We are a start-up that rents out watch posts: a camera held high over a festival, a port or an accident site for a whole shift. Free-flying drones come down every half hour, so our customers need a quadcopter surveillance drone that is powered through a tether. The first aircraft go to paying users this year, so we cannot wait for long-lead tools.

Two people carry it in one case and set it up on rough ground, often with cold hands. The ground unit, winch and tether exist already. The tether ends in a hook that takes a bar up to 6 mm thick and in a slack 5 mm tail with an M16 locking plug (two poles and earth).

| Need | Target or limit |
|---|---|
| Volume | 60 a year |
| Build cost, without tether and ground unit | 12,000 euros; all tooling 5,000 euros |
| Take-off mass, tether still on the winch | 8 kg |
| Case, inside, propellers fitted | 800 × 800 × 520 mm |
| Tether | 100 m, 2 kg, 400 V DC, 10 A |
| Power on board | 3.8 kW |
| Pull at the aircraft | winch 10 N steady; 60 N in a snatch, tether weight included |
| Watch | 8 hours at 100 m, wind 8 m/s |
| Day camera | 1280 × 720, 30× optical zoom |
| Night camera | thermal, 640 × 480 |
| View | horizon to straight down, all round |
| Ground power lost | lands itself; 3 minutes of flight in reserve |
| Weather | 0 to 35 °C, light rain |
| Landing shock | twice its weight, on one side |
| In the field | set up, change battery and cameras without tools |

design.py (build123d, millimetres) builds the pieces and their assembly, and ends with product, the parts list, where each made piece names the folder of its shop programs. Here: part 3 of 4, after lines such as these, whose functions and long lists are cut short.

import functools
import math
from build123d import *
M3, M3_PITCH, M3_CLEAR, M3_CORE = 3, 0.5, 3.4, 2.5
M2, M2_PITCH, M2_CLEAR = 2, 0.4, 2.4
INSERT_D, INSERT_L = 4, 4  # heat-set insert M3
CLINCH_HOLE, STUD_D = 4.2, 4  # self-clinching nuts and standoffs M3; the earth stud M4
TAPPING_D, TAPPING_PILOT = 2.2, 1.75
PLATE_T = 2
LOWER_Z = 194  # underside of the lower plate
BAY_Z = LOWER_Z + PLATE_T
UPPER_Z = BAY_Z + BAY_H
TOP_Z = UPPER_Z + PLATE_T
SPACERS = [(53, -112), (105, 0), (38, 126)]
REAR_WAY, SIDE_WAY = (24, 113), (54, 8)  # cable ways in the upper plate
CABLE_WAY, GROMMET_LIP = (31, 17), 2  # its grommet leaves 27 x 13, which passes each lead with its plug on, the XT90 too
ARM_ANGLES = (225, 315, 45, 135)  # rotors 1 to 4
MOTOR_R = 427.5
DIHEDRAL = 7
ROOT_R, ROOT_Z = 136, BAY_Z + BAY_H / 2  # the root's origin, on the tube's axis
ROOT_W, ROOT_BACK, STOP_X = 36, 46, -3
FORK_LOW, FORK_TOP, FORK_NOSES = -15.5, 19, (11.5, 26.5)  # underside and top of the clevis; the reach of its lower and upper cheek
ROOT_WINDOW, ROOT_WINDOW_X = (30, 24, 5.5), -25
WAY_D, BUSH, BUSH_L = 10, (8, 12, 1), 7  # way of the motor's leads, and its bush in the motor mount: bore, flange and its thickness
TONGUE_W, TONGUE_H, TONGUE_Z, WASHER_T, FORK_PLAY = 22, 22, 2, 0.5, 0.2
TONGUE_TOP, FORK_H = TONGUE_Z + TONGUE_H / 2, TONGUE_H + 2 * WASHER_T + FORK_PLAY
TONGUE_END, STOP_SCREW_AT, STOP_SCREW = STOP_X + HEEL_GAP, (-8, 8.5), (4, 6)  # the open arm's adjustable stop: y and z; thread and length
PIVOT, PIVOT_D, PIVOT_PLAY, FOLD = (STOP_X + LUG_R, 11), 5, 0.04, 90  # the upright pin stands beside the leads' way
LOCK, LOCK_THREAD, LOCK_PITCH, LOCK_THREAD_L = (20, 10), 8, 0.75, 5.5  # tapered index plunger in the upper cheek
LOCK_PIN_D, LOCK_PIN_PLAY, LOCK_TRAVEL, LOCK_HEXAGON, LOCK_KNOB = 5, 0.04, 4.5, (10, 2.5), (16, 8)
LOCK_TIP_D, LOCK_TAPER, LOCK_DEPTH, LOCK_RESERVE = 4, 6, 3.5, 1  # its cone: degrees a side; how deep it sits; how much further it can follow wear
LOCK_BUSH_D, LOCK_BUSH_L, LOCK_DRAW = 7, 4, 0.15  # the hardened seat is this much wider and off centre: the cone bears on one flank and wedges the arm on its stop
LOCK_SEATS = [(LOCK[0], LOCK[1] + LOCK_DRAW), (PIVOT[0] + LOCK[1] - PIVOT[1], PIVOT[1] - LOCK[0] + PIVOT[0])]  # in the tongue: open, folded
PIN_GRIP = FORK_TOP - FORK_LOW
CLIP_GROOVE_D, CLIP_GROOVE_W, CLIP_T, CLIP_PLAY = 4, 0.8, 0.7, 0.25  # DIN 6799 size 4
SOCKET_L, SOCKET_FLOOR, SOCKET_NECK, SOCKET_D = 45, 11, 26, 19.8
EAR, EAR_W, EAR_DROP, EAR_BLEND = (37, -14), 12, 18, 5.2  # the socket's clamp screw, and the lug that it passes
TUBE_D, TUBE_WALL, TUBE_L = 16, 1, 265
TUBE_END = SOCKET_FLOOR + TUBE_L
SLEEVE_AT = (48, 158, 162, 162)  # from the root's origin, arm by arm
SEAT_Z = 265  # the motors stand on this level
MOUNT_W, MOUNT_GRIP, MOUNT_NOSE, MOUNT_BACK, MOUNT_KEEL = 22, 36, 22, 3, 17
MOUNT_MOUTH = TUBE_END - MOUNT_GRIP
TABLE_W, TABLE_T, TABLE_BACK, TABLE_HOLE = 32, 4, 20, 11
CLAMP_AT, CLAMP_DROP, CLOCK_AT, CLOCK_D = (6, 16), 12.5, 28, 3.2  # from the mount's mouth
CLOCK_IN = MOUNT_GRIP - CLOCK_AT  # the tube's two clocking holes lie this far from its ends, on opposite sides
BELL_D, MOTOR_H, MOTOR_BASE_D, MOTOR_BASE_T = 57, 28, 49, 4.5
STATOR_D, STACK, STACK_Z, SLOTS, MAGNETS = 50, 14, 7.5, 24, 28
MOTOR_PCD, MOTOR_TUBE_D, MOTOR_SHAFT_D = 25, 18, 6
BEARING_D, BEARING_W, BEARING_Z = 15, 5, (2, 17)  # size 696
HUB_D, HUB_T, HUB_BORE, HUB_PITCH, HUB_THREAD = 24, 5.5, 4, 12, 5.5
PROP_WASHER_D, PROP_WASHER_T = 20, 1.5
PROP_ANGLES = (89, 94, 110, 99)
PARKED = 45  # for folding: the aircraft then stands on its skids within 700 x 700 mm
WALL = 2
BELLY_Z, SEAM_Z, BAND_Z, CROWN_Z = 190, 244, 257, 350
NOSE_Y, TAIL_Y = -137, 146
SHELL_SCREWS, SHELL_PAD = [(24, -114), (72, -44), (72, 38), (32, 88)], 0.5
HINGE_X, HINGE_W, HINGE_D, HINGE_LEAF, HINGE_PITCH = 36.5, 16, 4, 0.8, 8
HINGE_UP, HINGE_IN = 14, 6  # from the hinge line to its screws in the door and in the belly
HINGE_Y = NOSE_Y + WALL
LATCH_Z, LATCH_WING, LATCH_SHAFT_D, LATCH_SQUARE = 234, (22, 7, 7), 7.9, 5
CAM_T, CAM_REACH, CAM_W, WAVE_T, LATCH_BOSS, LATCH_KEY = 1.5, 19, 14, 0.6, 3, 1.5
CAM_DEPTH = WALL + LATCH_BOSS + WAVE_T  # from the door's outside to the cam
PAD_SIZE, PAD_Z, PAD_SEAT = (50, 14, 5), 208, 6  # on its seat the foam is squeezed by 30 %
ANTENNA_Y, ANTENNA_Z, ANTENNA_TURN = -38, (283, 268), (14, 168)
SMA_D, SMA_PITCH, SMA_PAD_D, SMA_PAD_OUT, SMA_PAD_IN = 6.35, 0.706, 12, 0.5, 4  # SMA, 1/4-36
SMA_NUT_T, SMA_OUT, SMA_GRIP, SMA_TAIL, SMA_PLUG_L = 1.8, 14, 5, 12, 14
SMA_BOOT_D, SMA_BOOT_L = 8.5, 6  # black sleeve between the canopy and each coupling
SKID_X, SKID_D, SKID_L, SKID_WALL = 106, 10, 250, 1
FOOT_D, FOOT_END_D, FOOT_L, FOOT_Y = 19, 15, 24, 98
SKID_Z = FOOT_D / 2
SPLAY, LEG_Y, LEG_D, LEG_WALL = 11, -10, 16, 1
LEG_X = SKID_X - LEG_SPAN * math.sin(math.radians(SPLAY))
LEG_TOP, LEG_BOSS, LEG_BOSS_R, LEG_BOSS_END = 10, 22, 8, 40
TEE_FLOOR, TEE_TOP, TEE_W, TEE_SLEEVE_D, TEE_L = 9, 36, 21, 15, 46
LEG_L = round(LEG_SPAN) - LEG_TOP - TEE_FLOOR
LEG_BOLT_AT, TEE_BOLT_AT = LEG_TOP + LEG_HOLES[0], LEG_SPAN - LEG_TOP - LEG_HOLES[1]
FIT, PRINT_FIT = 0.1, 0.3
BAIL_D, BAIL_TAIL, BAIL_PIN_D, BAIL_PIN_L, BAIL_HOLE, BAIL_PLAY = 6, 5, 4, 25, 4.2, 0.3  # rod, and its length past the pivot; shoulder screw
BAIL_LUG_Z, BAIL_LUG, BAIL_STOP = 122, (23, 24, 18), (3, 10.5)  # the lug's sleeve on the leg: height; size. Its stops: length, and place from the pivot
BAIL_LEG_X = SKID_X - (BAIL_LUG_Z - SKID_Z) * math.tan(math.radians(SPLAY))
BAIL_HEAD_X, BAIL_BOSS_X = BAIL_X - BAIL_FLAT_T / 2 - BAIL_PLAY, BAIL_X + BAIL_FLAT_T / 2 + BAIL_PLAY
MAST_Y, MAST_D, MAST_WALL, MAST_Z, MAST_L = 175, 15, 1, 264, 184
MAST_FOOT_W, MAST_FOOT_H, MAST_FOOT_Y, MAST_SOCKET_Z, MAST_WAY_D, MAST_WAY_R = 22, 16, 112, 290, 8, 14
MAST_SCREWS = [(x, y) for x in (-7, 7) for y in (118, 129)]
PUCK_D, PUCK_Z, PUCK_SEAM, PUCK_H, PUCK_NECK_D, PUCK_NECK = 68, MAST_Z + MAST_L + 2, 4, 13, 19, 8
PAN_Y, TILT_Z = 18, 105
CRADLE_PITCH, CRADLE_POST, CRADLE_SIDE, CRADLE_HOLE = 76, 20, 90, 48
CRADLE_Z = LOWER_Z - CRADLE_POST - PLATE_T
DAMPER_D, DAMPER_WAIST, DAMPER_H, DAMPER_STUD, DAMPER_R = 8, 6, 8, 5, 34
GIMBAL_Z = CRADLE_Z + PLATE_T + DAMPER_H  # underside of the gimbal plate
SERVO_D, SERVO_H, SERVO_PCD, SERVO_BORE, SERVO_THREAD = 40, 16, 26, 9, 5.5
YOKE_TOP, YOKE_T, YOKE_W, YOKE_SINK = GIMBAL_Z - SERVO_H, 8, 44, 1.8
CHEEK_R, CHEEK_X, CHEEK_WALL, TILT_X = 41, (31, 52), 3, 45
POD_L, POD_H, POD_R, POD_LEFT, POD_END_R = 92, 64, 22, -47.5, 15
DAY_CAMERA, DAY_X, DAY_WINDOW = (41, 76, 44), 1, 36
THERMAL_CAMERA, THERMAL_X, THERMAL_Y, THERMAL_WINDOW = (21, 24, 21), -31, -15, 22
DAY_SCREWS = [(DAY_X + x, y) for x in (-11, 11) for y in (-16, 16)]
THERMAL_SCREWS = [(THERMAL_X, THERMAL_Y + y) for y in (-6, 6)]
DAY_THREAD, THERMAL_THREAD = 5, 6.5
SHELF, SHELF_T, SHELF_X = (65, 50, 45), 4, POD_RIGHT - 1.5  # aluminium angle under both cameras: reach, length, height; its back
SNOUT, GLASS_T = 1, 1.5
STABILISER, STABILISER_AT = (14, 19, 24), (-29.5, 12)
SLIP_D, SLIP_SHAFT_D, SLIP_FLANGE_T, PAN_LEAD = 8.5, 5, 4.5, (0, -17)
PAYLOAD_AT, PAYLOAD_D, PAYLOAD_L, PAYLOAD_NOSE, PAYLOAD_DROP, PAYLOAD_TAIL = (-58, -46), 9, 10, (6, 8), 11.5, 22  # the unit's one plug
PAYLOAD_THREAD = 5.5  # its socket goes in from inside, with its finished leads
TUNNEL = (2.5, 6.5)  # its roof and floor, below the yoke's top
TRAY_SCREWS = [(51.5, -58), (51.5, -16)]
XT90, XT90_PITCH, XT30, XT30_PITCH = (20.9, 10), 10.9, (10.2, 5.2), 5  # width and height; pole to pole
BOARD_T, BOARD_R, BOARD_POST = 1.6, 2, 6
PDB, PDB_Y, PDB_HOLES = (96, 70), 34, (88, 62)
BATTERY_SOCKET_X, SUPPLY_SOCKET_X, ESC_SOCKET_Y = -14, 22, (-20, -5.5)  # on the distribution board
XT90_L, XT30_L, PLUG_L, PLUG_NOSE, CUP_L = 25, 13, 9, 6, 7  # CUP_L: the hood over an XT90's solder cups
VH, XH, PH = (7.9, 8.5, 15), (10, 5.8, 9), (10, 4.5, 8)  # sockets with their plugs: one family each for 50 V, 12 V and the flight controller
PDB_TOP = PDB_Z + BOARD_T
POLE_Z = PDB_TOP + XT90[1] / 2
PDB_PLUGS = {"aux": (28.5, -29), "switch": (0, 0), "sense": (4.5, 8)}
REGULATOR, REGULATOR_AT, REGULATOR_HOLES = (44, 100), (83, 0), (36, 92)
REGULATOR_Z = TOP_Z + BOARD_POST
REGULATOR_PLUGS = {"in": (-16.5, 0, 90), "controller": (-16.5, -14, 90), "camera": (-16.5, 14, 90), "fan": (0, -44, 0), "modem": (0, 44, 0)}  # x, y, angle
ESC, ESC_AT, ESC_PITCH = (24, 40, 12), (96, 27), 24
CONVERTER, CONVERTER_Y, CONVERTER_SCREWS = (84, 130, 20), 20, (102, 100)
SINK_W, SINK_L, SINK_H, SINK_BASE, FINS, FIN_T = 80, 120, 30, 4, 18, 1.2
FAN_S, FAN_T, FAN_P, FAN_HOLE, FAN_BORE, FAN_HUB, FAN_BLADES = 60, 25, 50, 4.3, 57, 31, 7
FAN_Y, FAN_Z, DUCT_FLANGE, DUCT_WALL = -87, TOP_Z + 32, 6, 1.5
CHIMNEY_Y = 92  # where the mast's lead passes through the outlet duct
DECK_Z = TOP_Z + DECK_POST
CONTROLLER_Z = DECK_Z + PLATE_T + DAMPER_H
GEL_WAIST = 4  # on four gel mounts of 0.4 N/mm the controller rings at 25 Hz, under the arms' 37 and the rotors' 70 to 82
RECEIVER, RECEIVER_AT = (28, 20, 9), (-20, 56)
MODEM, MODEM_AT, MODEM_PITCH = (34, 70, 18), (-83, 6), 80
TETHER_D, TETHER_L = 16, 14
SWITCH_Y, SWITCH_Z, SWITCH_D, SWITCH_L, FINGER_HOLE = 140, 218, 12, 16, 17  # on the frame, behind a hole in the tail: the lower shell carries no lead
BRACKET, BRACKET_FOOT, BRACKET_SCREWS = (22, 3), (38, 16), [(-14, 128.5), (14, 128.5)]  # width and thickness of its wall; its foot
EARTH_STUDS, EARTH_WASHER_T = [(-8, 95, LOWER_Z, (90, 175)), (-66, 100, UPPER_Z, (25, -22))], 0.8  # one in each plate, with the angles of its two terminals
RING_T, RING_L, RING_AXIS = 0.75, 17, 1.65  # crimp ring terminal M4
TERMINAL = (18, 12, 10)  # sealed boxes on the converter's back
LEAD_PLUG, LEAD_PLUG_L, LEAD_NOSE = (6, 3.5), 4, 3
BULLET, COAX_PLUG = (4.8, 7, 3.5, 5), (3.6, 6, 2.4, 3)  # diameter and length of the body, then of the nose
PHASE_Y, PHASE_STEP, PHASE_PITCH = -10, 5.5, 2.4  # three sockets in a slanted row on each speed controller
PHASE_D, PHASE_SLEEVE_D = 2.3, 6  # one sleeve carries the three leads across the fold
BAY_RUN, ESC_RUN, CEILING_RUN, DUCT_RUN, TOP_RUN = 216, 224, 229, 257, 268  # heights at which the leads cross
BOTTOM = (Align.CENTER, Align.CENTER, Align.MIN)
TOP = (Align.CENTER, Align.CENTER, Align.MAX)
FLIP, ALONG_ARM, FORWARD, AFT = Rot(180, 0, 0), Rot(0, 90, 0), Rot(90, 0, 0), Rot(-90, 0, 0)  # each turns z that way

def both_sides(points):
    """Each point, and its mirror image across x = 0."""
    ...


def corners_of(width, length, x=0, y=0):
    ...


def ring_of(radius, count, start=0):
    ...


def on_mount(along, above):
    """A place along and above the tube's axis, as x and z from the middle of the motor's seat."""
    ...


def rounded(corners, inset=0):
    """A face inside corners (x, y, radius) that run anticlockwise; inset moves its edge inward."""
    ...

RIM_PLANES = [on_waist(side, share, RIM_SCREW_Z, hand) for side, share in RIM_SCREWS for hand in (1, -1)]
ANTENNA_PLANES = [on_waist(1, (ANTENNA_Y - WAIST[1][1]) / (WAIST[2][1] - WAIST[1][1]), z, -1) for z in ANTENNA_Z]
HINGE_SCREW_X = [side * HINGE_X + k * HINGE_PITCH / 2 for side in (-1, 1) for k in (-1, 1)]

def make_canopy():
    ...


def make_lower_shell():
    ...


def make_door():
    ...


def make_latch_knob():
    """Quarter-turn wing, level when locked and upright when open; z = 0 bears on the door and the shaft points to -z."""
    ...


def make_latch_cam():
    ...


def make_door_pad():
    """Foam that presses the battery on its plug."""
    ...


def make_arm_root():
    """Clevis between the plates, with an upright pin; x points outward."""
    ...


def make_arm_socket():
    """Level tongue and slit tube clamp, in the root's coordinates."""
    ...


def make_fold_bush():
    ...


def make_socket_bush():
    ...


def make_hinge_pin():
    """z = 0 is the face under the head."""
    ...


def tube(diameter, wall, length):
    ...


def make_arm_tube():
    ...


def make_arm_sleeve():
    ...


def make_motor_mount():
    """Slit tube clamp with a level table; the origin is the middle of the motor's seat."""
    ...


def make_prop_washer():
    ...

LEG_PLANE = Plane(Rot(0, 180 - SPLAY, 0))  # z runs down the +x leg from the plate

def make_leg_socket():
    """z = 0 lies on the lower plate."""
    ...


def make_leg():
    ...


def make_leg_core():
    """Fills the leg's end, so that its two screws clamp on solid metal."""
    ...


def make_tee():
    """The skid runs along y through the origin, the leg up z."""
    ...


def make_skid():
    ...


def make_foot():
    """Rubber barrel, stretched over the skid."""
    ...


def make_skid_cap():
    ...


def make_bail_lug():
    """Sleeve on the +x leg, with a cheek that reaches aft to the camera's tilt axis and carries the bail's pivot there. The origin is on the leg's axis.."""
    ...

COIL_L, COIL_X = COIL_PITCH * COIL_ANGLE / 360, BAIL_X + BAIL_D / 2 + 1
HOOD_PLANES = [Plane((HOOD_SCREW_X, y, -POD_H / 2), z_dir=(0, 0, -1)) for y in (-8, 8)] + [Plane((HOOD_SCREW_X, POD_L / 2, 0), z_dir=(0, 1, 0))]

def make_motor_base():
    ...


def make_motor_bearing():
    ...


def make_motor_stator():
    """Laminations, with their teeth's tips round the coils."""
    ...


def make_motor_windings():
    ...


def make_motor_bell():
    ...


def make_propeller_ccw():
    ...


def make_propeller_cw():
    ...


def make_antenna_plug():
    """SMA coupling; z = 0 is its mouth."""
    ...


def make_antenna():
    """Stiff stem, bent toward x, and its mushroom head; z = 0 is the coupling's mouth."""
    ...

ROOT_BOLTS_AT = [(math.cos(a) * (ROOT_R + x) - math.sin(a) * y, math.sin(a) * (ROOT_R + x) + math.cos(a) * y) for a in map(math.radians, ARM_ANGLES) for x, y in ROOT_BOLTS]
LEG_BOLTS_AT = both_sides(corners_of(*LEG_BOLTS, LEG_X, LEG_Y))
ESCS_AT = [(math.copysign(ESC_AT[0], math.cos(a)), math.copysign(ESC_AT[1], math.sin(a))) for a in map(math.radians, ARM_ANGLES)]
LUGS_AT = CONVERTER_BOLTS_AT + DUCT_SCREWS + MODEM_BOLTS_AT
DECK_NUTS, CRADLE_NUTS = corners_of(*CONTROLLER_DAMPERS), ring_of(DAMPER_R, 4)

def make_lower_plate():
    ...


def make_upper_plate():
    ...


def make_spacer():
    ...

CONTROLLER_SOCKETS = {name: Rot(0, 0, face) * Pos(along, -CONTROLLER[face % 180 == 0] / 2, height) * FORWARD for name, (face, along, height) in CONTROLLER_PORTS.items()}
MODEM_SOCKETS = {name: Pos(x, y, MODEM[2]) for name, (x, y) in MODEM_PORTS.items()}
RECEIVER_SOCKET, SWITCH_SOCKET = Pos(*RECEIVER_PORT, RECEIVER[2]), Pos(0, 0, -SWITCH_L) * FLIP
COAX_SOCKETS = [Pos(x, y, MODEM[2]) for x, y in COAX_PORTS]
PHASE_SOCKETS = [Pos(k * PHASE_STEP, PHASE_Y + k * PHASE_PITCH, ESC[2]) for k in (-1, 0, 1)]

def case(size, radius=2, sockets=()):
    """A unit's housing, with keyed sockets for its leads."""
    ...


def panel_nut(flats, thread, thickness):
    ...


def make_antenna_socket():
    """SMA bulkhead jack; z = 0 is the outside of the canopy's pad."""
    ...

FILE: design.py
def make_servo_stator():
    """Gimbal motor's fixed half, with its driver and encoder; z = 0 is its mounting face."""
    with BuildPart() as stator:
        Cylinder(SERVO_D / 2, 6, align=BOTTOM)
        Cylinder(SERVO_D / 2 - 3, 9.7, align=BOTTOM)
        Cylinder(SERVO_BORE / 2 + 1.52, SERVO_H, align=BOTTOM, mode=Mode.SUBTRACT)
        with PolarLocations(SERVO_PCD / 2, 4, 45):
            Cylinder(M3 / 2, SERVO_THREAD, align=BOTTOM, mode=Mode.SUBTRACT)
    return stator.part


def make_servo_rotor():
    with BuildPart() as rotor:
        with BuildSketch(Plane.XZ):
            bore, rim = SERVO_BORE / 2, SERVO_D / 2
            Polygon((bore, 0.5), (bore + 1.5, 0.5), (bore + 1.5, 10), (rim - 2.7, 10), (rim - 2.7, 6.4), (rim, 6.4), (rim, SERVO_H - 1), (rim - 1, SERVO_H), (bore, SERVO_H), align=None)
        revolve(axis=Axis.Z)
        with Locations((0, 0, SERVO_H)), PolarLocations(SERVO_PCD / 2, 4, 45):
            Cylinder(M3 / 2, SERVO_THREAD, align=TOP, mode=Mode.SUBTRACT)
    return rotor.part


def make_slip_ring_case():
    """z = 0 lies on the gimbal plate."""
    with BuildPart() as capsule:
        Cylinder(8, SLIP_FLANGE_T, align=BOTTOM)
        Cylinder(SLIP_D / 2, 12, align=TOP)
        with Locations((0, 0, -2)):
            Cylinder(SLIP_SHAFT_D / 2 + 0.02, 10, align=TOP, mode=Mode.SUBTRACT)
    return capsule.part


def make_slip_ring_shaft():
    """It ends at the roof of the yoke's tunnel, into which its leads turn."""
    with BuildPart() as shaft, Locations((0, 0, -2.05)):
        Cylinder(SLIP_SHAFT_D / 2, PLATE_T + SERVO_H + TUNNEL[0] - 2.05, align=TOP)
    return shaft.part


def make_day_camera():
    """Zoom block; the origin is its middle and it looks along -y."""
    with BuildPart() as camera:
        Box(*DAY_CAMERA)
        fillet(camera.edges().filter_by(Axis.X), 4)
        with Locations(Plane.XZ.offset(DAY_CAMERA[1] / 2)):
            Cylinder(15, 2.5, align=BOTTOM)
            with Locations((0, 0, 2.5)):
                Cone(8, 13.5, 4, align=TOP, mode=Mode.SUBTRACT)
        with Locations(*[(x - DAY_X, y, -DAY_CAMERA[2] / 2) for x, y in DAY_SCREWS]):
            Cylinder(M2 / 2, DAY_THREAD, align=BOTTOM, mode=Mode.SUBTRACT)
    return camera.part


def make_thermal_camera():
    with BuildPart() as camera:
        Box(*THERMAL_CAMERA)
        with Locations(Plane.XZ.offset(THERMAL_CAMERA[1] / 2)):
            Cylinder(7.5, 15, align=BOTTOM)
        with Locations(*[(0, y - THERMAL_Y, -THERMAL_CAMERA[2] / 2) for _, y in THERMAL_SCREWS]):
            Cylinder(M2 / 2, THERMAL_THREAD, align=BOTTOM, mode=Mode.SUBTRACT)
    return camera.part


def make_stabiliser():
    return case(STABILISER, 1.5)


def disc(diameter, thickness):
    with BuildPart() as piece:
        Cylinder(diameter / 2, thickness, align=BOTTOM)
    return piece.part


def bobbin(waist):
    """Soft mount with an M3 stud at each end."""
    with BuildPart() as damper:
        with BuildSketch(Plane.XZ):
            r, h = DAMPER_D / 2, DAMPER_H
            Polygon((0, -DAMPER_STUD), (M3 / 2, -DAMPER_STUD), (M3 / 2, 0), (r, 0), (r, 1.5), (waist / 2, h / 2), (r, h - 1.5), (r, h), (M3 / 2, h), (M3 / 2, h + DAMPER_STUD), (0, h + DAMPER_STUD), align=None)
        revolve(axis=Axis.Z)
    return damper.part


def make_damper():
    return bobbin(DAMPER_WAIST)


def make_gel_damper():
    return bobbin(GEL_WAIST)


def make_lock_body():
    """Index plunger's threaded body; z = 0 is the underside of its hexagon."""
    with BuildPart() as body:
        Cylinder(LOCK_THREAD / 2, LOCK_THREAD_L, align=TOP)
        chamfer(body.edges().group_by(Axis.Z)[0], 0.45)
        with BuildSketch():
            RegularPolygon(LOCK_HEXAGON[0] / 2, 6, major_radius=False)
        extrude(amount=LOCK_HEXAGON[1])
        Cylinder(LOCK_PIN_D / 2, 4 * LOCK_THREAD_L, mode=Mode.SUBTRACT)
    return body.part


def lock_cone(height):
    """The radius of the plunger's cone at a height above its tip."""
    return LOCK_TIP_D / 2 + height * math.tan(math.radians(LOCK_TAPER))


def make_lock_plunger():
    """Its sprung pin, seated, and the knob that lifts it. The cone locks itself; the knob stays clear of the body, so that the spring keeps the cone tight."""
    (width, height), low, pin = LOCK_KNOB, LOCK_HEXAGON[1] + LOCK_RESERVE, (LOCK_PIN_D - LOCK_PIN_PLAY) / 2
    tip, rim, neck = TONGUE_TOP - LOCK_DEPTH - FORK_TOP, width / 2, LOCK_HEXAGON[0] / 2
    cone = (pin - LOCK_TIP_D / 2) / math.tan(math.radians(LOCK_TAPER))
    with BuildPart() as plunger:
        with BuildSketch(Plane.XZ):
            add(rounded([(0, tip, 0), (lock_cone(0), tip, 0.4), (pin, tip + cone, 0), (pin, low, 0), (neck, low, 0), (neck, low + height / 3, 1), (rim, low + height / 2, 1), (rim, low + height, 2), (0, low + height, 0)]))
        revolve(axis=Axis.Z)
    return plunger.part


def make_lock_seat():
    """Hardened taper bush for the plunger, pressed into the tongue; z = 0 is its top."""
    with BuildPart() as seat:
        Cylinder(LOCK_BUSH_D / 2 + 0.01, LOCK_BUSH_L, align=TOP)
        chamfer(seat.edges().group_by(Axis.Z)[0], 0.3)
        Cone(lock_cone(LOCK_DEPTH - LOCK_BUSH_L) + LOCK_DRAW, lock_cone(LOCK_DEPTH) + LOCK_DRAW, LOCK_BUSH_L, align=TOP, mode=Mode.SUBTRACT)
    return seat.part


def make_hinge_fixed_leaf():
    """The hinge line is x; this leaf lies under the belly and holds the pin."""
    with BuildPart() as leaf:
        Box(HINGE_W, HINGE_IN + 3.5, HINGE_LEAF, align=(Align.CENTER, Align.MIN, Align.MAX))
        Cylinder(HINGE_D / 2, HINGE_W, rotation=(0, 90, 0))
        Cylinder(HINGE_D / 2 + 0.1, 6.1, rotation=(0, 90, 0), mode=Mode.SUBTRACT)
        Cylinder(1, HINGE_W, rotation=(0, 90, 0))
        with Locations((0, HINGE_IN, 0)), GridLocations(HINGE_PITCH, 0, 2, 1):
            Cylinder(M2_CLEAR / 2, 3, mode=Mode.SUBTRACT)
    return leaf.part


def make_hinge_door_leaf():
    with BuildPart() as leaf:
        Box(HINGE_W, HINGE_LEAF, HINGE_UP + 3.5, align=(Align.CENTER, Align.MIN, Align.MIN))
        Cylinder(HINGE_D / 2 + 0.1, HINGE_W, rotation=(0, 90, 0), mode=Mode.SUBTRACT)
        Box(6, HINGE_LEAF, HINGE_D, align=(Align.CENTER, Align.MIN, Align.MIN))
        Cylinder(HINGE_D / 2, 6, rotation=(0, 90, 0))
        Cylinder(1.02, HINGE_W, rotation=(0, 90, 0), mode=Mode.SUBTRACT)
        with Locations(Plane.XZ * Pos(0, HINGE_UP)), GridLocations(HINGE_PITCH, 0, 2, 1):
            Cylinder(M2_CLEAR / 2, 3, mode=Mode.SUBTRACT)
    return leaf.part


# ================================================================ standard parts
def screw(diameter, length, head_d, head_h, rim, key):
    """z = 0 is the face under the head. The head narrows from the height rim upward, and has a socket for the key."""
    with BuildPart() as piece:
        with BuildSketch(Plane.XZ):
            r, crown = diameter / 2, head_d / 2 - (head_h - rim) * 1.05
            with BuildLine():
                Polyline((crown, head_h), (0, head_h), (0, -length), (r - 0.3, -length), (r, 0.3 - length), (r, 0), (head_d / 2, 0), (head_d / 2, rim))
                SagittaArc((head_d / 2, rim), (crown, head_h), -0.18 * (head_h - rim))
            make_face()
        revolve(axis=Axis.Z)
        with BuildSketch(Plane.XY.offset(head_h)):
            RegularPolygon(key / 2, 6, major_radius=False)
        extrude(amount=-0.6 * head_h, mode=Mode.SUBTRACT)
    return piece.part


@functools.cache
def button_screw(length):
    """ISO 7380 M3."""
    return screw(M3, length, 5.7, 1.65, 0.25, 2)


def make_bail_screw():
    """Shoulder screw with an M3 end: its nut tightens on the shoulder, and the bail stays free."""
    with BuildPart() as piece:
        add(screw(M3, BAIL_PIN_L + 7, 7, 3, 2.7, 2))
        Cylinder(BAIL_PIN_D / 2 - 0.01, BAIL_PIN_L, align=TOP)
    return piece.part


def make_stop_screw():
    """ISO 4026 M4; z = 0 is its top, on which the open arm bears."""
    diameter, length = STOP_SCREW
    with BuildPart() as piece:
        Cylinder(diameter / 2, length, align=TOP)
        chamfer(piece.edges().group_by(Axis.Z)[0], 0.45)
        with BuildSketch():
            RegularPolygon(1, 6, major_radius=False)
        extrude(amount=-2.3, mode=Mode.SUBTRACT)
    return piece.part


@functools.cache
def cap_screw(length):
    """ISO 4762 M3."""
    return screw(M3, length, 5.5, 3, 2.7, 2.5)


@functools.cache
def pan_screw(length, diameter=M2):
    """ISO 7045 M2, or the tapping screw of 2.2."""
    with BuildPart() as piece:
        Cylinder(diameter / 2 + 1, 0.8 * diameter, align=BOTTOM)
        fillet(piece.edges().group_by(Axis.Z)[-1], 0.9)
        Cylinder(diameter / 2, length, align=TOP)
        chamfer(piece.edges().group_by(Axis.Z)[0], 0.25 if diameter == M2 else 0.8)
        with Locations((0, 0, 0.8 * diameter)), PolarLocations(0, 2, 0, 180):
            Box(2, 0.5, 0.9, align=TOP, mode=Mode.SUBTRACT)
    return piece.part


def make_thumb_screw():
    with BuildPart() as piece:
        Cylinder(6, 2.5, align=BOTTOM)
        chamfer(piece.edges().filter_by(GeomType.CIRCLE), 0.3)
        Cylinder(M3 / 2, 6, align=TOP)
    return piece.part


def lock_nut(thread, flats, hexagon, height):
    """ISO 10511."""
    with BuildPart() as nut:
        add(panel_nut(flats, thread, hexagon))
        add(tube(0.94 * flats, (0.94 * flats - thread) / 2, height))
    return nut.part


@functools.cache
def make_clinch_nut():
    """z = 0 lies on the plate, and the shank goes down into it."""
    with BuildPart() as nut:
        Cylinder(3.15, 1.5, align=BOTTOM)
        Cylinder(CLINCH_HOLE / 2, 0.9, align=TOP)
        Cylinder(M3 / 2, 4, mode=Mode.SUBTRACT)
    return nut.part


def make_e_clip():
    with BuildPart() as clip:
        with BuildSketch():
            Circle(4.5)
            Circle(CLIP_GROOVE_D / 2, mode=Mode.SUBTRACT)
            Rectangle(5, 3.4, align=(Align.MAX, Align.CENTER), mode=Mode.SUBTRACT)
        extrude(amount=CLIP_T)
    return clip.part


def make_wave_washer():
    """Three waves, at its working height."""
    sheet = 0.15
    wave, turns = (WAVE_T - sheet) / 2, [math.radians(10 * k) for k in range(36)]
    rims = [Edge.make_spline([(r * math.cos(a), r * math.sin(a), wave + wave * math.cos(3 * a)) for a in turns], periodic=True) for r in (4.1, 7)]
    with BuildPart() as washer:
        extrude(Face.make_surface_from_curves(*rims), amount=sheet, dir=(0, 0, 1))
    return washer.part


def make_lead_bush():
    """z = 0 is the face under the flange."""
    bore, flange, thickness = BUSH
    with BuildPart() as bush:
        Cylinder(flange / 2, thickness, align=BOTTOM)
        Cylinder((WAY_D - FIT) / 2, BUSH_L, align=TOP)
        Cylinder(bore / 2, 3 * BUSH_L, mode=Mode.SUBTRACT)
        chamfer(bush.edges().group_by(Axis.Z)[0], 0.3)
    return bush.part


def make_grommet():
    """Oval; z = 0 is the plate's top."""
    with BuildPart() as ring:
        with BuildSketch(Plane.XY, Plane.XY.offset(-PLATE_T - 2)):
            SlotOverall(*[size + 2 * GROMMET_LIP for size in CABLE_WAY], rotation=90)
        extrude(amount=2)
        fillet(ring.faces().filter_by(Axis.Z).edges(), 0.8)
        with BuildSketch():
            SlotOverall(*CABLE_WAY, rotation=90)
        extrude(amount=-PLATE_T)
        with BuildSketch():
            SlotOverall(*[size - 2 * GROMMET_LIP for size in CABLE_WAY], rotation=90)
        extrude(amount=5, both=True, mode=Mode.SUBTRACT)
    return ring.part

# ================================================================ places
def on_top(points, z):
    return [Pos(x, y, z) for x, y in points]


def beneath(points, z):
    return [Pos(x, y, z) * FLIP for x, y in points]


def in_each(frames, *places):
    return [frame * place for frame in frames for place in places]


def sideways(place, y, side=1):
    """At a place x, z and y toward one side, with z pointing to that side."""
    return Pos(place[0], side * y, place[1]) * Rot(-90 * side, 0, 0)


ROOTS = [Rot(0, 0, angle) * Pos(ROOT_R, 0, ROOT_Z) for angle in ARM_ANGLES]
ARMS = in_each(ROOTS, Rot(0, -DIHEDRAL, 0))
SEATS = [Rot(0, 0, angle) * Pos(MOTOR_R, 0, SEAT_Z) for angle in ARM_ANGLES]
BELLS = [seat * Rot(0, 0, angle) for seat, angle in zip(SEATS, PROP_ANGLES)]
HINGE_PINS, LOCKS = in_each(ROOTS, Pos(*PIVOT, FORK_TOP)), in_each(ROOTS, Pos(*LOCK, FORK_TOP))
SOCKET_SCREWS = in_each(ARMS, sideways(EAR, EAR_W / 2))
CLAMP_SCREWS = in_each(SEATS, *[sideways(on_mount(MOUNT_MOUTH + at, -CLAMP_DROP), MOUNT_W / 2) for at in CLAMP_AT])
CLOCK_SCREWS = in_each(SEATS, sideways(on_mount(MOUNT_MOUTH + CLOCK_AT, 0), MOUNT_W / 2)) + in_each(ARMS, sideways((SOCKET_FLOOR + CLOCK_IN, 0), TONGUE_W / 2, -1))
LEAD_BUSHES = in_each(ARMS, Pos(TUBE_END + MOUNT_BACK, 0, 0) * ALONG_ARM)
FOLD_BUSHES, SOCKET_BUSHES = in_each(ROOTS, Pos(STOP_X, 0, 0) * ALONG_ARM), in_each(ROOTS, Pos(TONGUE_END, 0, 0) * ALONG_ARM * FLIP)
STOP_SCREWS = in_each(ROOTS, Pos(TONGUE_END, *STOP_SCREW_AT) * ALONG_ARM)
TUBE_SEATS = in_each(ARMS, Pos(SOCKET_FLOOR, 0, 0) * ALONG_ARM)
MOTOR_BOLTS, SERVO_BOLTS = ring_of(MOTOR_PCD / 2, 4, 45), ring_of(SERVO_PCD / 2, 4, 45)

HALVES = [Rot(0, 0, 0), Rot(0, 0, 180)]
SIDES = in_each([Pos(0, LEG_Y, 0)], *HALVES)
LEGS = in_each(SIDES, Pos(LEG_X, 0, LOWER_Z))
DOWN_LEGS = in_each(LEGS, LEG_PLANE.location)
TEES = in_each(SIDES, Pos(SKID_X, 0, SKID_Z) * Rot(0, -SPLAY, 0))
SKID_ENDS = in_each(TEES, FORWARD, AFT)
LEG_CORES = in_each(DOWN_LEGS, Pos(0, 0, LEG_TOP), Pos(0, 0, LEG_TOP + LEG_L) * FLIP)
SOCKET_BOLTS = in_each(DOWN_LEGS, *[sideways((0, LEG_BOLT_AT), LEG_BOSS / 2, side) for side in (1, -1)])
TEE_BOLTS = in_each(TEES, *[sideways((0, TEE_BOLT_AT), TEE_W / 2, side) for side in (1, -1)])
BAIL, BAIL_SPRING = Pos(0, PAN_Y, TILT_Z), Pos(COIL_X, PAN_Y, TILT_Z)
BAIL_LUGS, BAIL_LUG_NAMES = on_top(both_sides([(BAIL_LEG_X, LEG_Y)]), BAIL_LUG_Z), ("Bail lug-1", "Mirrored bail lug-1")
LUG_BOLTS = in_each(SIDES, Pos(BAIL_LEG_X - BAIL_LUG[0] / 2, 0, BAIL_LUG_Z) * ALONG_ARM * FLIP)
BAIL_SCREWS = in_each(in_each([BAIL], *HALVES), Pos(BAIL_HEAD_X, 0, 0) * ALONG_ARM * FLIP)
BAIL_WASHERS = in_each(BAIL_SCREWS, FLIP * Pos(0, 0, BAIL_PIN_L))
BAIL_NUTS = in_each(LUG_BOLTS, FLIP * Pos(0, 0, BAIL_LUG[0])) + in_each(BAIL_WASHERS, Pos(0, 0, WASHER_T))

RIM = [plane.location for plane in RIM_PLANES]
SMA_SOCKETS = [plane.offset(SMA_PAD_OUT).location for plane in ANTENNA_PLANES]
ANTENNAS = [socket * Pos(0, 0, SMA_OUT - SMA_GRIP) * Rot(0, 0, turn) for socket, turn in zip(SMA_SOCKETS, ANTENNA_TURN)]
DOOR_HINGES = on_top(both_sides([(HINGE_X, HINGE_Y)]), BELLY_Z)
BELLY_HINGE_HOLES = [(x, HINGE_Y + HINGE_IN) for x in HINGE_SCREW_X]
DOOR_HINGE_HOLES = [Pos(x, NOSE_Y, BELLY_Z + HINGE_UP) for x in HINGE_SCREW_X]
LATCH = Pos(0, NOSE_Y, LATCH_Z) * FORWARD
CAM = LATCH * Pos(0, 0, -CAM_DEPTH - CAM_T)
PUCK = Pos(0, MAST_Y, PUCK_Z)
SWITCH = Pos(0, SWITCH_Y, SWITCH_Z) * AFT

POD = Pos(0, PAN_Y, TILT_Z)
PAN_AXIS = Pos(0, PAN_Y, 0)
PAN_MOTOR, TILT_MOTOR = Pos(0, PAN_Y, GIMBAL_Z) * FLIP, POD * Pos(TILT_X, 0, 0) * Rot(0, -90, 0)
SLIP_RING = Pos(0, PAN_Y, GIMBAL_Z + PLATE_T)
HOOD = in_each([POD], *[plane.location for plane in HOOD_PLANES])
GLAZING = POD * FORWARD * Pos(0, 0, POD_L / 2 + SNOUT - GLASS_T)

FRAME_BOLTS_AT = ROOT_BOLTS_AT + both_sides(SPACERS)
CLINCH_NUTS = {  # each on the side of its plate away from the screw
    "Lower plate": on_top(both_sides(SHELL_SCREWS), BAY_Z) + beneath(both_sides(TRAY_SCREWS) + BRACKET_SCREWS, LOWER_Z), "Upper plate": beneath(LUGS_AT + MAST_SCREWS, UPPER_Z),
    "Deck": beneath(DECK_NUTS, DECK_Z), "Cradle": in_each([PAN_AXIS], *beneath(CRADLE_NUTS, CRADLE_Z))}
EARTHS = [Pos(x, y, z) for x, y, z, _ in EARTH_STUDS]
EARTH_RINGS = [Pos(x, y, z + PLATE_T + EARTH_WASHER_T + k * RING_T) * Rot(0, 0, angle) for x, y, z, angles in EARTH_STUDS for k, angle in enumerate(angles)]
PAYLOAD = Pos(*PAYLOAD_AT, BAY_Z - PAYLOAD_THREAD)
ESCS = [Pos(x, y, BAY_Z) * HALVES[y < 0] for x, y in ESCS_AT]
PHASE_PLUGS, COAX_PLUGS = in_each(ESCS, *PHASE_SOCKETS), in_each([Pos(*MODEM_AT, TOP_Z)], *COAX_SOCKETS)
FAN = Pos(0, FAN_Y, FAN_Z) * FORWARD
XT90_SOCKETS = [Pos(x, PDB_Y, POLE_Z) * half * Pos(0, -PDB[1] / 2, 0) * FORWARD for x, half in zip((BATTERY_SOCKET_X, SUPPLY_SOCKET_X), HALVES)]
XT30_SOCKETS = [Pos(math.copysign(PDB[0] / 2, x), PDB_Y + ESC_SOCKET_Y[y > 0], PDB_TOP + XT30[1] / 2) * Rot(0, 0, math.copysign(90, x)) * FORWARD for x, y in ESCS_AT]
BOARD_SOCKETS = {**{name: Pos(x, PDB_Y + y, PDB_TOP) for name, (x, y) in PDB_PLUGS.items()},
                 **{name: Pos(*REGULATOR_AT, REGULATOR_Z + BOARD_T) * Pos(x, y, 0) * Rot(0, 0, angle) for name, (x, y, angle) in REGULATOR_PLUGS.items()}}
BUS_SOCKETS, SIGNAL_SOCKETS, LOGIC_SOCKETS = ("aux", "in"), ("switch", "camera", "fan", "modem"), ("sense", "controller")  # the first of each family is on the distribution board
CONTROLLER_PLUGS = {name: Pos(0, 0, CONTROLLER_Z) * socket for name, socket in CONTROLLER_SOCKETS.items()}
MODEM_PLUGS = {name: Pos(*MODEM_AT, TOP_Z) * socket for name, socket in MODEM_SOCKETS.items()}
RECEIVER_PLUG = Pos(*RECEIVER_AT, DECK_Z + PLATE_T) * RECEIVER_SOCKET
SWITCH_PLUG = SWITCH * SWITCH_SOCKET
LEAD_PLUGS = [*CONTROLLER_PLUGS.values(), *MODEM_PLUGS.values(), RECEIVER_PLUG, SWITCH_PLUG]


def at(place, x=0, y=0, z=0):
    """A point given in a place's own coordinates."""
    return (place * Pos(x, y, z)).position


def way(place, x=0, y=0, z=1):
    return at(place, x, y, z) - at(place)


def listed(vector):
    return [round(v, 3) for v in Vector(vector)]


def lead(d, colours, corners, bodies=("frame",), pitch=0, abreast=(1, 0, 0), radius=0, bunched=None):
    """One wire of each colour, side by side along straight runs between the corners. The corners lie on the bodies in turn; the rest, on the last.
    bunched gives the radius of each corner at which three wires lie in a triangle."""
    corners, side, bunched = [Vector(corner) for corner in corners], Vector(abreast), bunched or {}
    bodies = [*bodies, *[bodies[-1]] * len(corners)]
    runs = [(b - a).normalized() for a, b in zip(corners, corners[1:])]
    row, triangle = [(pitch * (k - (len(colours) - 1) / 2), 0) for k in range(len(colours))], ring_of(pitch / math.sqrt(3), 3, -30)[::-1]
    stations = [(bodies[0], corners[0], runs[0], side, row)]
    for n, (body, corner, before, after) in enumerate(zip(bodies[1:], corners[1:], runs, runs[1:]), 1):
        angle, axis, section = before.get_angle(after), before.cross(after).normalized(), triangle if n in bunched else row
        reach = (bunched.get(n) or radius or 3.3 * d + row[-1][0] * side.cross(axis).length) * math.tan(math.radians(angle / 2))
        stations.append((body, corner - before * reach, before, side, section))
        side = side.rotate(Axis((0, 0, 0), axis), angle)
        stations.append((body, corner + after * reach, after, side, section))
    stations.append((bodies[len(corners) - 1], corners[-1], runs[-1], side, row))
    return [{"d": d, "finish": f"{colour} rubber",
             "through": [[body, listed(point + side * section[k][0] + run.cross(side) * section[k][1]), listed(run)] for body, point, run, side, section in stations]}
            for k, colour in enumerate(colours)]


def level(z, *points):
    """The points, brought to one height."""
    return [(x, y, z) for x, y, *_ in map(tuple, points)]


def motor_leads(k):
    """Supply, three phases and throttle signal of one speed controller."""
    (x, y), start = ESCS_AT[k], at(XT30_SOCKETS[k], z=PLUG_L)
    sx, sy = math.copysign(1, x), math.copysign(1, y)
    inner, top = x - sx * ESC[0] / 2, BAY_Z + ESC[2]
    turn, lag = (start.X + inner) / 2 - sx * 3, sx * 6 * (y > 0)  # the rear pair runs nearly straight
    supply = [start, *level(start.Z, (turn - lag, start.Y)), *level(top - 4, (turn + lag, y + 2), (inner, y + 2))]

    outlet, window, in_socket = at(ESCS[k], 0, PHASE_Y, ESC[2] + BULLET[1]), at(ROOTS[k], ROOT_WINDOW_X), at(ROOTS[k], SOCKET_FLOOR - 3)
    bight = [*level(ESC_RUN, outlet, (x - sx * 26, outlet.Y), (x - sx * 26, y + sy * 11)), (x + sx * 4, y + sy * 25, ROOT_Z + 1)]  # 40 mm of slack; the fold takes 23
    in_arm, arm, sleeve_r = [in_socket, at(ARMS[k], TUBE_END + 8), at(SEATS[k], 25, 0, -16), at(SEATS[k], 17.5, 0, STACK_Z - 2)], f"arm {k + 1}", 3.3 * PHASE_SLEEVE_D
    phases = lead(PHASE_D, ["black"] * 3, [outlet, *bight, window, *in_arm], ["frame"] * 6 + [arm], PHASE_PITCH, (0, 1, 0), bunched={4: 4 * PHASE_D, 5: sleeve_r, 6: sleeve_r})
    # braided sleeve over heat-shrink: too stiff to loop out of the bushes, it pushes the leads back into the bay as the arm opens
    sleeve = lead(PHASE_SLEEVE_D, ["black"], [window + (Vector(bight[-1]) - window).normalized() * 21, window, in_socket, in_socket + (in_arm[1] - in_socket).normalized() * 20], ["frame", "frame", arm])
    for step, wire in enumerate(phases, -1):  # each rises from its own plug
        for station in wire["through"][:3]:
            station[1][0] += step * PHASE_STEP

    pin, hole = (inner + sx * 2.5, y - sy * 18, top), (sx * (SIDE_WAY[0] + 1.7), SIDE_WAY[1] + sy * 1.9)
    plug = at(CONTROLLER_PLUGS["right drives" if x > 0 else "left drives"], z=LEAD_PLUG_L)
    signal = [pin, *level(ESC_RUN, pin, hole), *level(plug.Z, hole, (plug.X, plug.Y + sy * 0.9))]
    return [*lead(2.6, ("red", "black"), supply, pitch=2.8, abreast=(0, 0, 1)), *phases, *sleeve, *lead(1.6, ["white"], signal)]


def power_leads():
    """Tether socket to converter, converter to the distribution board; earth from the tether socket by both plates' studs to the converter."""
    x, y = REAR_WAY
    back, height, poles = CONVERTER_Y + (CONVERTER[1] + TERMINAL[1]) / 2, TOP_Z + CONVERTER[2] / 2, LOWER_Z + TETHER_L
    converter = at(XT90_SOCKETS[1], z=PLUG_L + CUP_L)
    inlet, rising, top, onward = ([at(ring, RING_L + run, 0, RING_AXIS) for run in (0, reach)] for ring, reach in zip(EARTH_RINGS, (8.5, 10, 4.5, 4.5)))
    flank, passage = -x - TERMINAL[0] / 2, (-x - 4, y + 4)
    earths = [[(-x, y + 4, poles), *level(poles + 8.5, (-x, y + 4), inlet[1]), inlet[1], inlet[0]],
              [*rising, *level(poles + 4, rising[1]), *level(CEILING_RUN, passage), *level(DUCT_RUN - 1, passage), top[1], top[0]],
              [*onward, *level(height, (flank - 5, back - 3), (flank, back - 3))]]
    supply = lead(4.5, ("red", "black"), [(x, back, height), (x, y, height), (x, y, POLE_Z), (x, converter.Y, POLE_Z)], pitch=7)
    for side, wire in zip((-1, 1), supply):  # the pair spreads to the plug's poles
        for station in wire["through"][-2:]:
            station[1][0] = converter.X + side * XT90_PITCH / 2
    return [*lead(2.6, ("orange", "blue"), [(-x, y - 2, poles), (-x, y - 2, height), (-x, back, height)], pitch=XT30_PITCH),
            *[wire for corners in earths for wire in lead(2.6, ["green"], corners, radius=8)], *supply]


def avionics_leads():
    """Low-voltage supplies and signals; all but the fan's pair are sheathed cables of several cores."""
    board = {name: at(BOARD_SOCKETS[name], z=size[2]) for names, size in ((BUS_SOCKETS, VH), (SIGNAL_SOCKETS, XH), (LOGIC_SOCKETS, PH)) for name in names}
    controller = {name: at(place, z=LEAD_PLUG_L) for name, place in CONTROLLER_PLUGS.items()}
    modem = {name: at(place, z=LEAD_PLUG_L) for name, place in MODEM_PLUGS.items()}
    right_front, right_rear = ((SIDE_WAY[0] - 2.5, board[name].Y) for name in ("in", "camera"))  # in the side ways
    left_front, left_rear = ((-SIDE_WAY[0], SIDE_WAY[1] + y) for y in (-8, 7))
    power, video, pan = (at(PAYLOAD, x, y, PAYLOAD_THREAD + PAYLOAD_L) for x, y in ((2.2, 0), (-2.2, 0), (0, 2.2)))
    switch, rear = at(SWITCH_PLUG, z=LEAD_PLUG_L), (REAR_WAY[0], REAR_WAY[1] + 5)
    receiver, beside_duct = at(RECEIVER_PLUG, z=LEAD_PLUG_L), (SINK_W / 2 + 8, rear[1] - 6)
    high, low = controller["power"].Z, controller["sense"].Z
    (right, left), under_duct = both_sides([(62, 80)]), both_sides([(beside_duct[0], CHIMNEY_Y + 5)])
    cables = [
        (2, "red", [board["aux"], *level(CEILING_RUN, board["aux"], right_front), *level(TOP_RUN, right_front, board["in"]), board["in"]]),
        (2, "red", [board["controller"], *level(high, board["controller"]), controller["power"]]),
        (2, "red", [board["camera"], *level(TOP_RUN, board["camera"], right_rear), *level(BAY_RUN, right_rear, (left_rear[0] + 4, right_rear[1]), power), power]),
        (2, "red", [board["modem"], *level(TOP_RUN, board["modem"], right), *level(DUCT_RUN, *under_duct), *level(TOP_RUN, left, modem["power"]), modem["power"]]),
        (2, "black", [video, *level(BAY_RUN, video, left_rear), *level(TOP_RUN, left_rear, modem["video"]), modem["video"]]),
        (2, "grey", [controller["modem"], *level(high, modem["controller"]), modem["controller"]]),
        (1.6, "grey", [controller["receiver"], *level(high, receiver), receiver]),
        (1.6, "grey", [switch, *level(SWITCH_Z, (0, rear[1] - 10)), *level(ESC_RUN, (0, PDB_Y + 30), board["switch"]), board["switch"]]),
        (1.6, "yellow", [board["sense"], *level(ESC_RUN, board["sense"], (board["sense"].X, rear[1]), rear), *level(DUCT_RUN, rear, beside_duct),
                         *level(low, beside_duct, controller["sense"] + Vector(0, 17)), controller["sense"]]),
        (1.2, "grey", [controller["gimbal"], *level(high, controller["gimbal"] - Vector(12, 0), left_front), *level(BAY_RUN + 4, left_front, pan), pan])]
    for jack, plug, out in zip(SMA_SOCKETS, COAX_PLUGS, (0, 12)):  # each has a loop that lets the canopy be lifted and unplugged
        bend, end = at(jack, z=-SMA_TAIL - 9.5), at(plug, z=COAX_PLUG[1])
        loop = [(bend.X - out, end.Y)] * bool(out) + [(bend.X - out, MODEM_AT[1] + 40), (end.X, MODEM_AT[1] + 40), end]
        cables.append((1.8, "tan", [at(jack, z=-SMA_TAIL), bend, *level(bend.Z, *loop), end]))
    fan = [board["fan"], *level(TOP_RUN - 2, board["fan"], (FAN_S / 2 + 20, FAN_Y - FAN_T / 2), (FAN_S / 2, FAN_Y - FAN_T / 2))]
    drop = (0, CHIMNEY_Y)
    mast = [controller["satellites"], *level(low, drop), *level(TOP_Z + MAST_FOOT_H / 2, drop, (0, MAST_Y)), at(PUCK, z=WALL)]
    return [*[wire for d, colour, corners in cables for wire in lead(d, [colour], corners)],
            *lead(1.2, ("red", "black"), fan, pitch=1.3), *lead(3, ["black"], mast, radius=MAST_WAY_R)]


def payload_leads():
    """From the camera unit's plug to its slip ring and its pan motor; they hang free, and leave the dampers their travel."""
    ring, motor = at(SLIP_RING, -8, 0, 3.2), at(PAN_AXIS, *PAN_LEAD, GIMBAL_Z)
    wires = []
    for d, colour, side, x, ends in ((2, "black", 1.2, -16, [(-16, PAN_Y, ring.Z), ring]), (1.2, "grey", -1.5, -10, [*level(ring.Z, motor), motor])):
        tail = at(PAYLOAD, PAYLOAD_TAIL, side, -PAYLOAD_DROP)
        wires += lead(d, [colour], [tail, *level(tail.Z, (x, tail.Y), (x, PAN_Y - CRADLE_SIDE / 2)), (x, PAN_Y - 29, ring.Z), *ends])
    return wires


def camera_leads():
    """Fine pairs from the slip ring to the stabiliser and the tilt motor, and from the stabiliser to both cameras."""
    shaft, down = YOKE_TOP - TILT_Z - TUNNEL[0], TILT_X + 1.5
    tunnel = shaft - 3.2
    gap, over = SHELF_X - SHELF_T - 1, DAY_CAMERA[2] / 2 + 2.5
    (x, y), top = STABILISER_AT, STABILISER[2] - DAY_CAMERA[2] / 2
    pairs = [
        ([(0, -1, shaft), (0, -1, tunnel), (down, -1, tunnel), (down, -1, 0), (gap, -1, 0), (gap, -1, over), (x, y - 3, over), (x, y - 3, top)], ["yoke"] * 4 + ["camera"], (0, 1, 0)),
        ([(0, 1.5, shaft), (0, 1.5, tunnel), (down, 1.5, tunnel), (down, 1.5, 35), (down - 4, 1.5, 27), (down - 4, 1.5, SERVO_D / 2)], ["yoke"], (0, 1, 0)),
        ([(x + 3, y + 5, top), (x + 3, y + 5, top + 8), (DAY_X - DAY_CAMERA[0] / 2, y + 5, top + 8)], ["camera"], (0, 1, 0)),
        ([(x - 3, y - 6, top), (x - 3, y - 6, top + 5), (x - 3, THERMAL_Y + THERMAL_CAMERA[1] / 2, top + 5)], ["camera"], (1, 0, 0))]
    return [wire for corners, bodies, abreast in pairs for wire in lead(0.9, ("red", "black"), [at(POD, *corner) for corner in corners], bodies, 1, abreast)]


# ================================================================ words of the product
ANODISED, SINTERED, GREY, STAINLESS = "#1c1c1e anodised", "black plastic", "#a9b8c0 paint", "stainless steel"
AL6061, AL7075 = "aluminium 6061-T6", "aluminium 7075-T6"
UP, DOWN, FRONT, REAR, LEFT, RIGHT = (0, 0, 1), (0, 0, -1), (0, -1, 0), (0, 1, 0), (-1, 0, 0), (1, 0, 0)
MOTOR = "brushless outrunner motor 5014, 170 KV, 12S, 1200 W, with two 696 bearings"
SERVO = "gimbal motor 40 mm, hollow shaft, 12 V, 0.25 N m, with magnetic encoder and driver"
WHIP = "mushroom antenna 5.8 GHz on a semi-rigid stem, SMA plug"
BLOWER = "axial fan 60 x 60 x 25, high speed, 12 V, 0.4 A, 65 m3/h, 130 Pa, solid corners, with brushless motor"
CAPSULE = "capsule slip ring 8.5 mm, 8 ways, 2 A, with video pair"
PLUNGER = "mini index plunger M8x0.75, hardened pin 5 with a 6 degree cone, travel 4.5, spring 12 to 25 N, no rest position"
PACK = "lithium polymer pack, 12S, 44.4 V, 2.6 Ah, 45 C, in a hard case, with fuse, protection with balancing and thermistor, pull strap and floating XT90 plug"
BUTT_HINGE = "miniature butt hinge 16 mm, stainless"


def made(name, material, finish, **more):
    return {name: {"folder": name.lower().replace(" ", "_"), "material": material, "finish": finish, **more}}


def bought(name, what, material, finish, grams, **more):
    return {name: {"bought": what, "material": material, "finish": finish, "grams": grams, **more}}


def standard(size, *names, finish="blackened steel", material=STAINLESS):
    return {name: {"bought": size, "finish": finish, "material": material} for name in names}


def threads(points, start, end, d=M3, pitch=M3_PITCH, male=False):
    """Threads along z."""
    return [{"male": male, "d": d, "pitch": pitch, "from": listed((x, y, start)), "to": listed((x, y, end))} for x, y in points]


def copies(name, count, first=1):
    return [f"{name}-{k}" for k in range(first, first + count)]


def of(k, *names, each=1):
    """The copies that belong to arm or leg k, counted from 0."""
    return [copy for name in names for copy in copies(name, each, k * each + 1)]


def put(names, direction=None, travel=30):
    """One step of the order; a bare name stands for its first copy."""
    names = [name if name[0] == "@" or name[-1].isdigit() else f"{name}-1" for name in ([names] if isinstance(names, str) else names)]
    return {"put": names, **({"from": listed(direction), "travel": travel} if direction else {})}


def put_each(name, places, travel=30, first=1):
    """A step for each copy, along its own z."""
    return [put(copy, way(place), travel) for copy, place in zip(copies(name, len(places), first), places)]


def group(name, steps, direction, travel):
    return [{"group": name, "steps": steps}, put(f"@{name}", direction, travel)]


def nuts_of(plate):
    """The clinch nuts that are pressed into one plate."""
    plates = [name for name, places in CLINCH_NUTS.items() for _ in places]
    return [copy for copy, name in zip(copies("Clinch nut", len(plates)), plates) if name == plate]


def motor_parts(k):
    return [*of(k, "Motor base", "Motor stator", "Motor windings"), *of(k, "Motor bearing", each=2)]


def root_steps(k):
    return group(f"root {k + 1}", [put(of(k, "Arm root")), put(of(k, "Fold bush", "Stop screw"), way(ROOTS[k], 1, 0, 0), 40)], UP, 30)


def arm_steps(k):
    out, across, radial = way(ARMS[k], 1, 0, 0), way(ARMS[k], 0, 1, 0), way(ROOTS[k], 1, 0, 0)
    mount = [put(of(k, "Motor mount")), put(of(k, "Lead bush"), out, 40), put(motor_parts(k) + of(k, "Motor bell"), UP), put(of(k, "Motor screw", each=4), DOWN)]
    arm = [put(of(k, "Arm socket")), put(of(k, "Lock seat"), UP), put(of(k, "Socket bush"), -radial), put(of(k, "Arm tube"), out, SOCKET_L),
           put(of(k + 4, "Clocking screw"), -across), put(of(k, "Socket screw"), across), put(of(k, "Arm sleeve"), out, TUBE_L),
           *group(f"motor {k + 1}", mount, out, MOUNT_GRIP + 5), put(of(k, "Clocking screw") + of(k, "Clamp screw", each=2), across)]
    return [*group(f"arm {k + 1}", arm, radial, 35), put(of(k, "Pivot washer", each=2), across), put(of(k, "Hinge pin"), UP, PIN_GRIP + 5),
            put(of(k, "Pin clip"), radial, 15), put(of(k, "Lock body", "Lock plunger"), UP, 15), put(of(k, "Phase plug", each=3), UP)]


def leg_steps(k):
    up_leg, along = way(TEES[k]), way(TEES[k], 0, 1, 0)
    ends = SKID_ENDS[2 * k:2 * k + 2]
    strut = [put(of(k, "Leg")), put(BAIL_LUG_NAMES[k], up_leg, LEG_L / 2), put(of(k, "Bail lug screw"), way(LUG_BOLTS[k]), 35), put(of(k, "Bail nut"), way(BAIL_NUTS[k])),
             put(of(2 * k, "Leg core"), up_leg), put(of(2 * k + 1, "Leg core"), -up_leg)]
    leg = [put(of(k, "Tee")), put(of(k, "Skid"), along, SKID_L), *put_each("Foot", ends, 45, 2 * k + 1), *put_each("Skid cap", ends, 15, 2 * k + 1),
           *group(f"strut {k + 1}", strut, up_leg, TEE_TOP), *put_each("Leg bolt", TEE_BOLTS[2 * k:2 * k + 2], first=2 * k + 5)]
    return [*group(f"leg {k + 1}", leg, -up_leg, LEG_BOSS_END), *put_each("Leg bolt", SOCKET_BOLTS[2 * k:2 * k + 2], first=2 * k + 1)]


def arm_joints(k):
    n = k + 1
    return [{"name": f"lock {n}", "type": "slide", "on": "frame", "moves": f"lock {n}", "at": listed(at(LOCKS[k])), "axis": listed(UP), "range": [0, LOCK_TRAVEL], "holds_by": of(k, "Lock plunger", "Lock body")},
            {"name": f"fold {n}", "type": "hinge", "on": "frame", "moves": f"arm {n}", "at": listed(at(ROOTS[k], *PIVOT, TONGUE_Z)), "axis": listed(UP), "range": [0, FOLD],
             "after": {f"lock {n}": LOCK_TRAVEL}, "holds_by": of(k, "Lock plunger", "Lock seat")},
            {"name": f"rotor {n}", "type": "hinge", "on": f"arm {n}", "moves": f"rotor {n}", "at": listed(at(SEATS[k])), "axis": listed(DOWN if k % 2 else UP)}]


def watch(step, **camera):
    rotors = {f"rotor {k + 1}": 900 * step + (angle - PARKED if k % 2 else PARKED - angle) for k, angle in enumerate(PROP_ANGLES)}
    return {"move": {**rotors, "fan": 720 * step, **camera}, "seconds": 1.3, "steady": True}


def on_arms(joint, value, seconds):
    return {"move": {f"{joint} {k + 1}": value for k in range(4)}, "seconds": seconds}


def propeller_of(k):
    return f"Propeller {'cw' if k % 2 else 'ccw'}-{k // 2 + 1}"


if __name__ == "__main__":
    assembly = Compound(children=[
        Pos(0, 0, LOWER_Z) * make_lower_plate(),  # Lower plate-1
        Pos(0, 0, UPPER_Z) * make_upper_plate(),  # Upper plate-1
        *[place * make_arm_root() for place in ROOTS],  # Arm root
        *[place * make_spacer() for place in on_top(both_sides(SPACERS), BAY_Z)],  # Spacer
        *[place * button_screw(8) for place in beneath(FRAME_BOLTS_AT, LOWER_Z) + on_top(FRAME_BOLTS_AT, TOP_Z)],  # Frame screw
        *[place * make_clinch_nut() for places in CLINCH_NUTS.values() for place in places],  # Clinch nut
        *[place * make_grommet() for place in on_top(both_sides([REAR_WAY, SIDE_WAY]), TOP_Z)],  # Grommet

        Location() * make_canopy(),  # Canopy-1
        Location() * make_lower_shell(),  # Lower shell-1
        *[place * button_screw(8) for place in beneath(both_sides(SHELL_SCREWS), BELLY_Z - SHELL_PAD)],  # Belly screw
        *[place * tube(INSERT_D, (INSERT_D - M3) / 2, -INSERT_L) for place in in_each(RIM, Pos(0, 0, -WALL)) + in_each([FAN], *on_top(corners_of(FAN_P, FAN_P), 0))],  # Insert
        *[place * button_screw(6) for place in RIM],  # Rim screw
        Location() * make_door(),  # Door-1
        Pos(0, HINGE_Y + PAD_SEAT, PAD_Z) * AFT * make_door_pad(),  # Door pad-1
        *[place * make_hinge_fixed_leaf() for place in DOOR_HINGES],  # Belly leaf
        *[place * make_hinge_door_leaf() for place in DOOR_HINGES],  # Door leaf
        *[place * pan_screw(6.5, TAPPING_D) for place in beneath(BELLY_HINGE_HOLES, BELLY_Z - HINGE_LEAF)],  # Belly leaf screw
        *[place * pan_screw(5) for place in in_each(DOOR_HINGE_HOLES, FORWARD)],  # Hinge screw
        *[place * panel_nut(4, M2, 1.6) for place in in_each(DOOR_HINGE_HOLES, sideways((0, 0), WALL + HINGE_LEAF))],  # Hinge nut
        LATCH * make_latch_knob(),  # Latch knob-1
        CAM * Pos(0, 0, CAM_T) * make_wave_washer(),  # Wave washer-1
        CAM * make_latch_cam(),  # Latch cam-1
        CAM * FLIP * tube(8, 2.65, 0.5),  # Cam washer-1
        CAM * FLIP * Pos(0, 0, 0.5) * pan_screw(6.5, TAPPING_D),  # Cam screw-1
        *[place * make_antenna_socket() for place in SMA_SOCKETS],  # Antenna socket
        *[place * tube(SMA_BOOT_D, 1, SMA_BOOT_L) for place in SMA_SOCKETS],  # Antenna boot
        *[place * panel_nut(7.9, SMA_D, SMA_NUT_T) for place in in_each(SMA_SOCKETS, Pos(0, 0, SMA_BOOT_L))],  # Antenna nut
        *[place * make_antenna_plug() for place in ANTENNAS],  # Antenna plug
        *[place * make_antenna() for place in ANTENNAS],  # Antenna

        *[place * make_arm_socket() for place in ROOTS],  # Arm socket
        *[place * tube(10, 2.35, WASHER_T) for place in in_each(ROOTS, Pos(*PIVOT, TONGUE_TOP), Pos(*PIVOT, TONGUE_TOP - TONGUE_H) * FLIP)],  # Pivot washer
        *[place * make_hinge_pin() for place in HINGE_PINS],  # Hinge pin
        *[place * make_e_clip() for place in in_each(ROOTS, Pos(*PIVOT, FORK_LOW - CLIP_PLAY - 0.05) * FLIP)],  # Pin clip
        *[place * make_lock_body() for place in LOCKS],  # Lock body
        *[place * make_lock_plunger() for place in LOCKS],  # Lock plunger
        *[place * make_lock_seat() for place in in_each(ROOTS, Pos(*LOCK_SEATS[0], TONGUE_TOP))],  # Lock seat
        *[place * make_stop_screw() for place in STOP_SCREWS],  # Stop screw
        *[place * cap_screw(12) for place in SOCKET_SCREWS],  # Socket screw
        *[place * make_arm_tube() for place in TUBE_SEATS],  # Arm tube

        *[arm * Pos(along, 0, 0) * ALONG_ARM * make_arm_sleeve() for arm, along in zip(ARMS, SLEEVE_AT)],  # Arm sleeve
        *[place * make_motor_mount() for place in SEATS],  # Motor mount
        *[place * make_lead_bush() for place in LEAD_BUSHES],  # Lead bush
        *[place * make_fold_bush() for place in FOLD_BUSHES],  # Fold bush
        *[place * make_socket_bush() for place in SOCKET_BUSHES],  # Socket bush
        *[place * button_screw(20) for place in CLAMP_SCREWS],  # Clamp screw
        *[place * button_screw(4) for place in CLOCK_SCREWS],  # Clocking screw
        *[place * make_motor_base() for place in SEATS],  # Motor base
        *[place * make_motor_stator() for place in SEATS],  # Motor stator
        *[place * make_motor_windings() for place in SEATS],  # Motor windings
        *[place * make_motor_bearing() for place in in_each(SEATS, *[Pos(0, 0, z) for z in BEARING_Z])],  # Motor bearing
        *[place * make_motor_bell() for place in BELLS],  # Motor bell
        *[place * cap_screw(8) for place in in_each(SEATS, *beneath(MOTOR_BOLTS, -TABLE_T))],  # Motor screw
        *[place * make_propeller_ccw() for place in in_each(BELLS[::2], Pos(0, 0, MOTOR_H))],  # Propeller ccw
        *[place * make_propeller_cw() for place in in_each(BELLS[1::2], Pos(0, 0, MOTOR_H))],  # Propeller cw
        *[place * make_prop_washer() for place in in_each(BELLS, Pos(0, 0, MOTOR_H + HUB_T))],  # Prop washer
        *[place * button_screw(12) for place in in_each(BELLS, *on_top(ring_of(HUB_PITCH / 2, 2), MOTOR_H + HUB_T + PROP_WASHER_T))],  # Prop screw

        *[place * make_leg_socket() for place in LEGS],  # Leg socket
        *[place * button_screw(8) for place in on_top(LEG_BOLTS_AT, BAY_Z)],  # Leg screw
        *[place * make_leg() for place in in_each(DOWN_LEGS, Pos(0, 0, LEG_TOP))],  # Leg
        *[place * make_leg_core() for place in LEG_CORES],  # Leg core
        *[place * button_screw(10) for place in SOCKET_BOLTS + TEE_BOLTS],  # Leg bolt
        *[place * make_tee() for place in TEES],  # Tee
        *[place * make_skid() for place in in_each(TEES, Pos(0, -SKID_L / 2, 0) * AFT)],  # Skid
        *[place * make_foot() for place in in_each(SKID_ENDS, Pos(0, 0, FOOT_Y))],  # Foot
        *[place * make_skid_cap() for place in in_each(SKID_ENDS, Pos(0, 0, SKID_L / 2))],  # Skid cap
        BAIL_LUGS[0] * make_bail_lug(),  # Bail lug-1
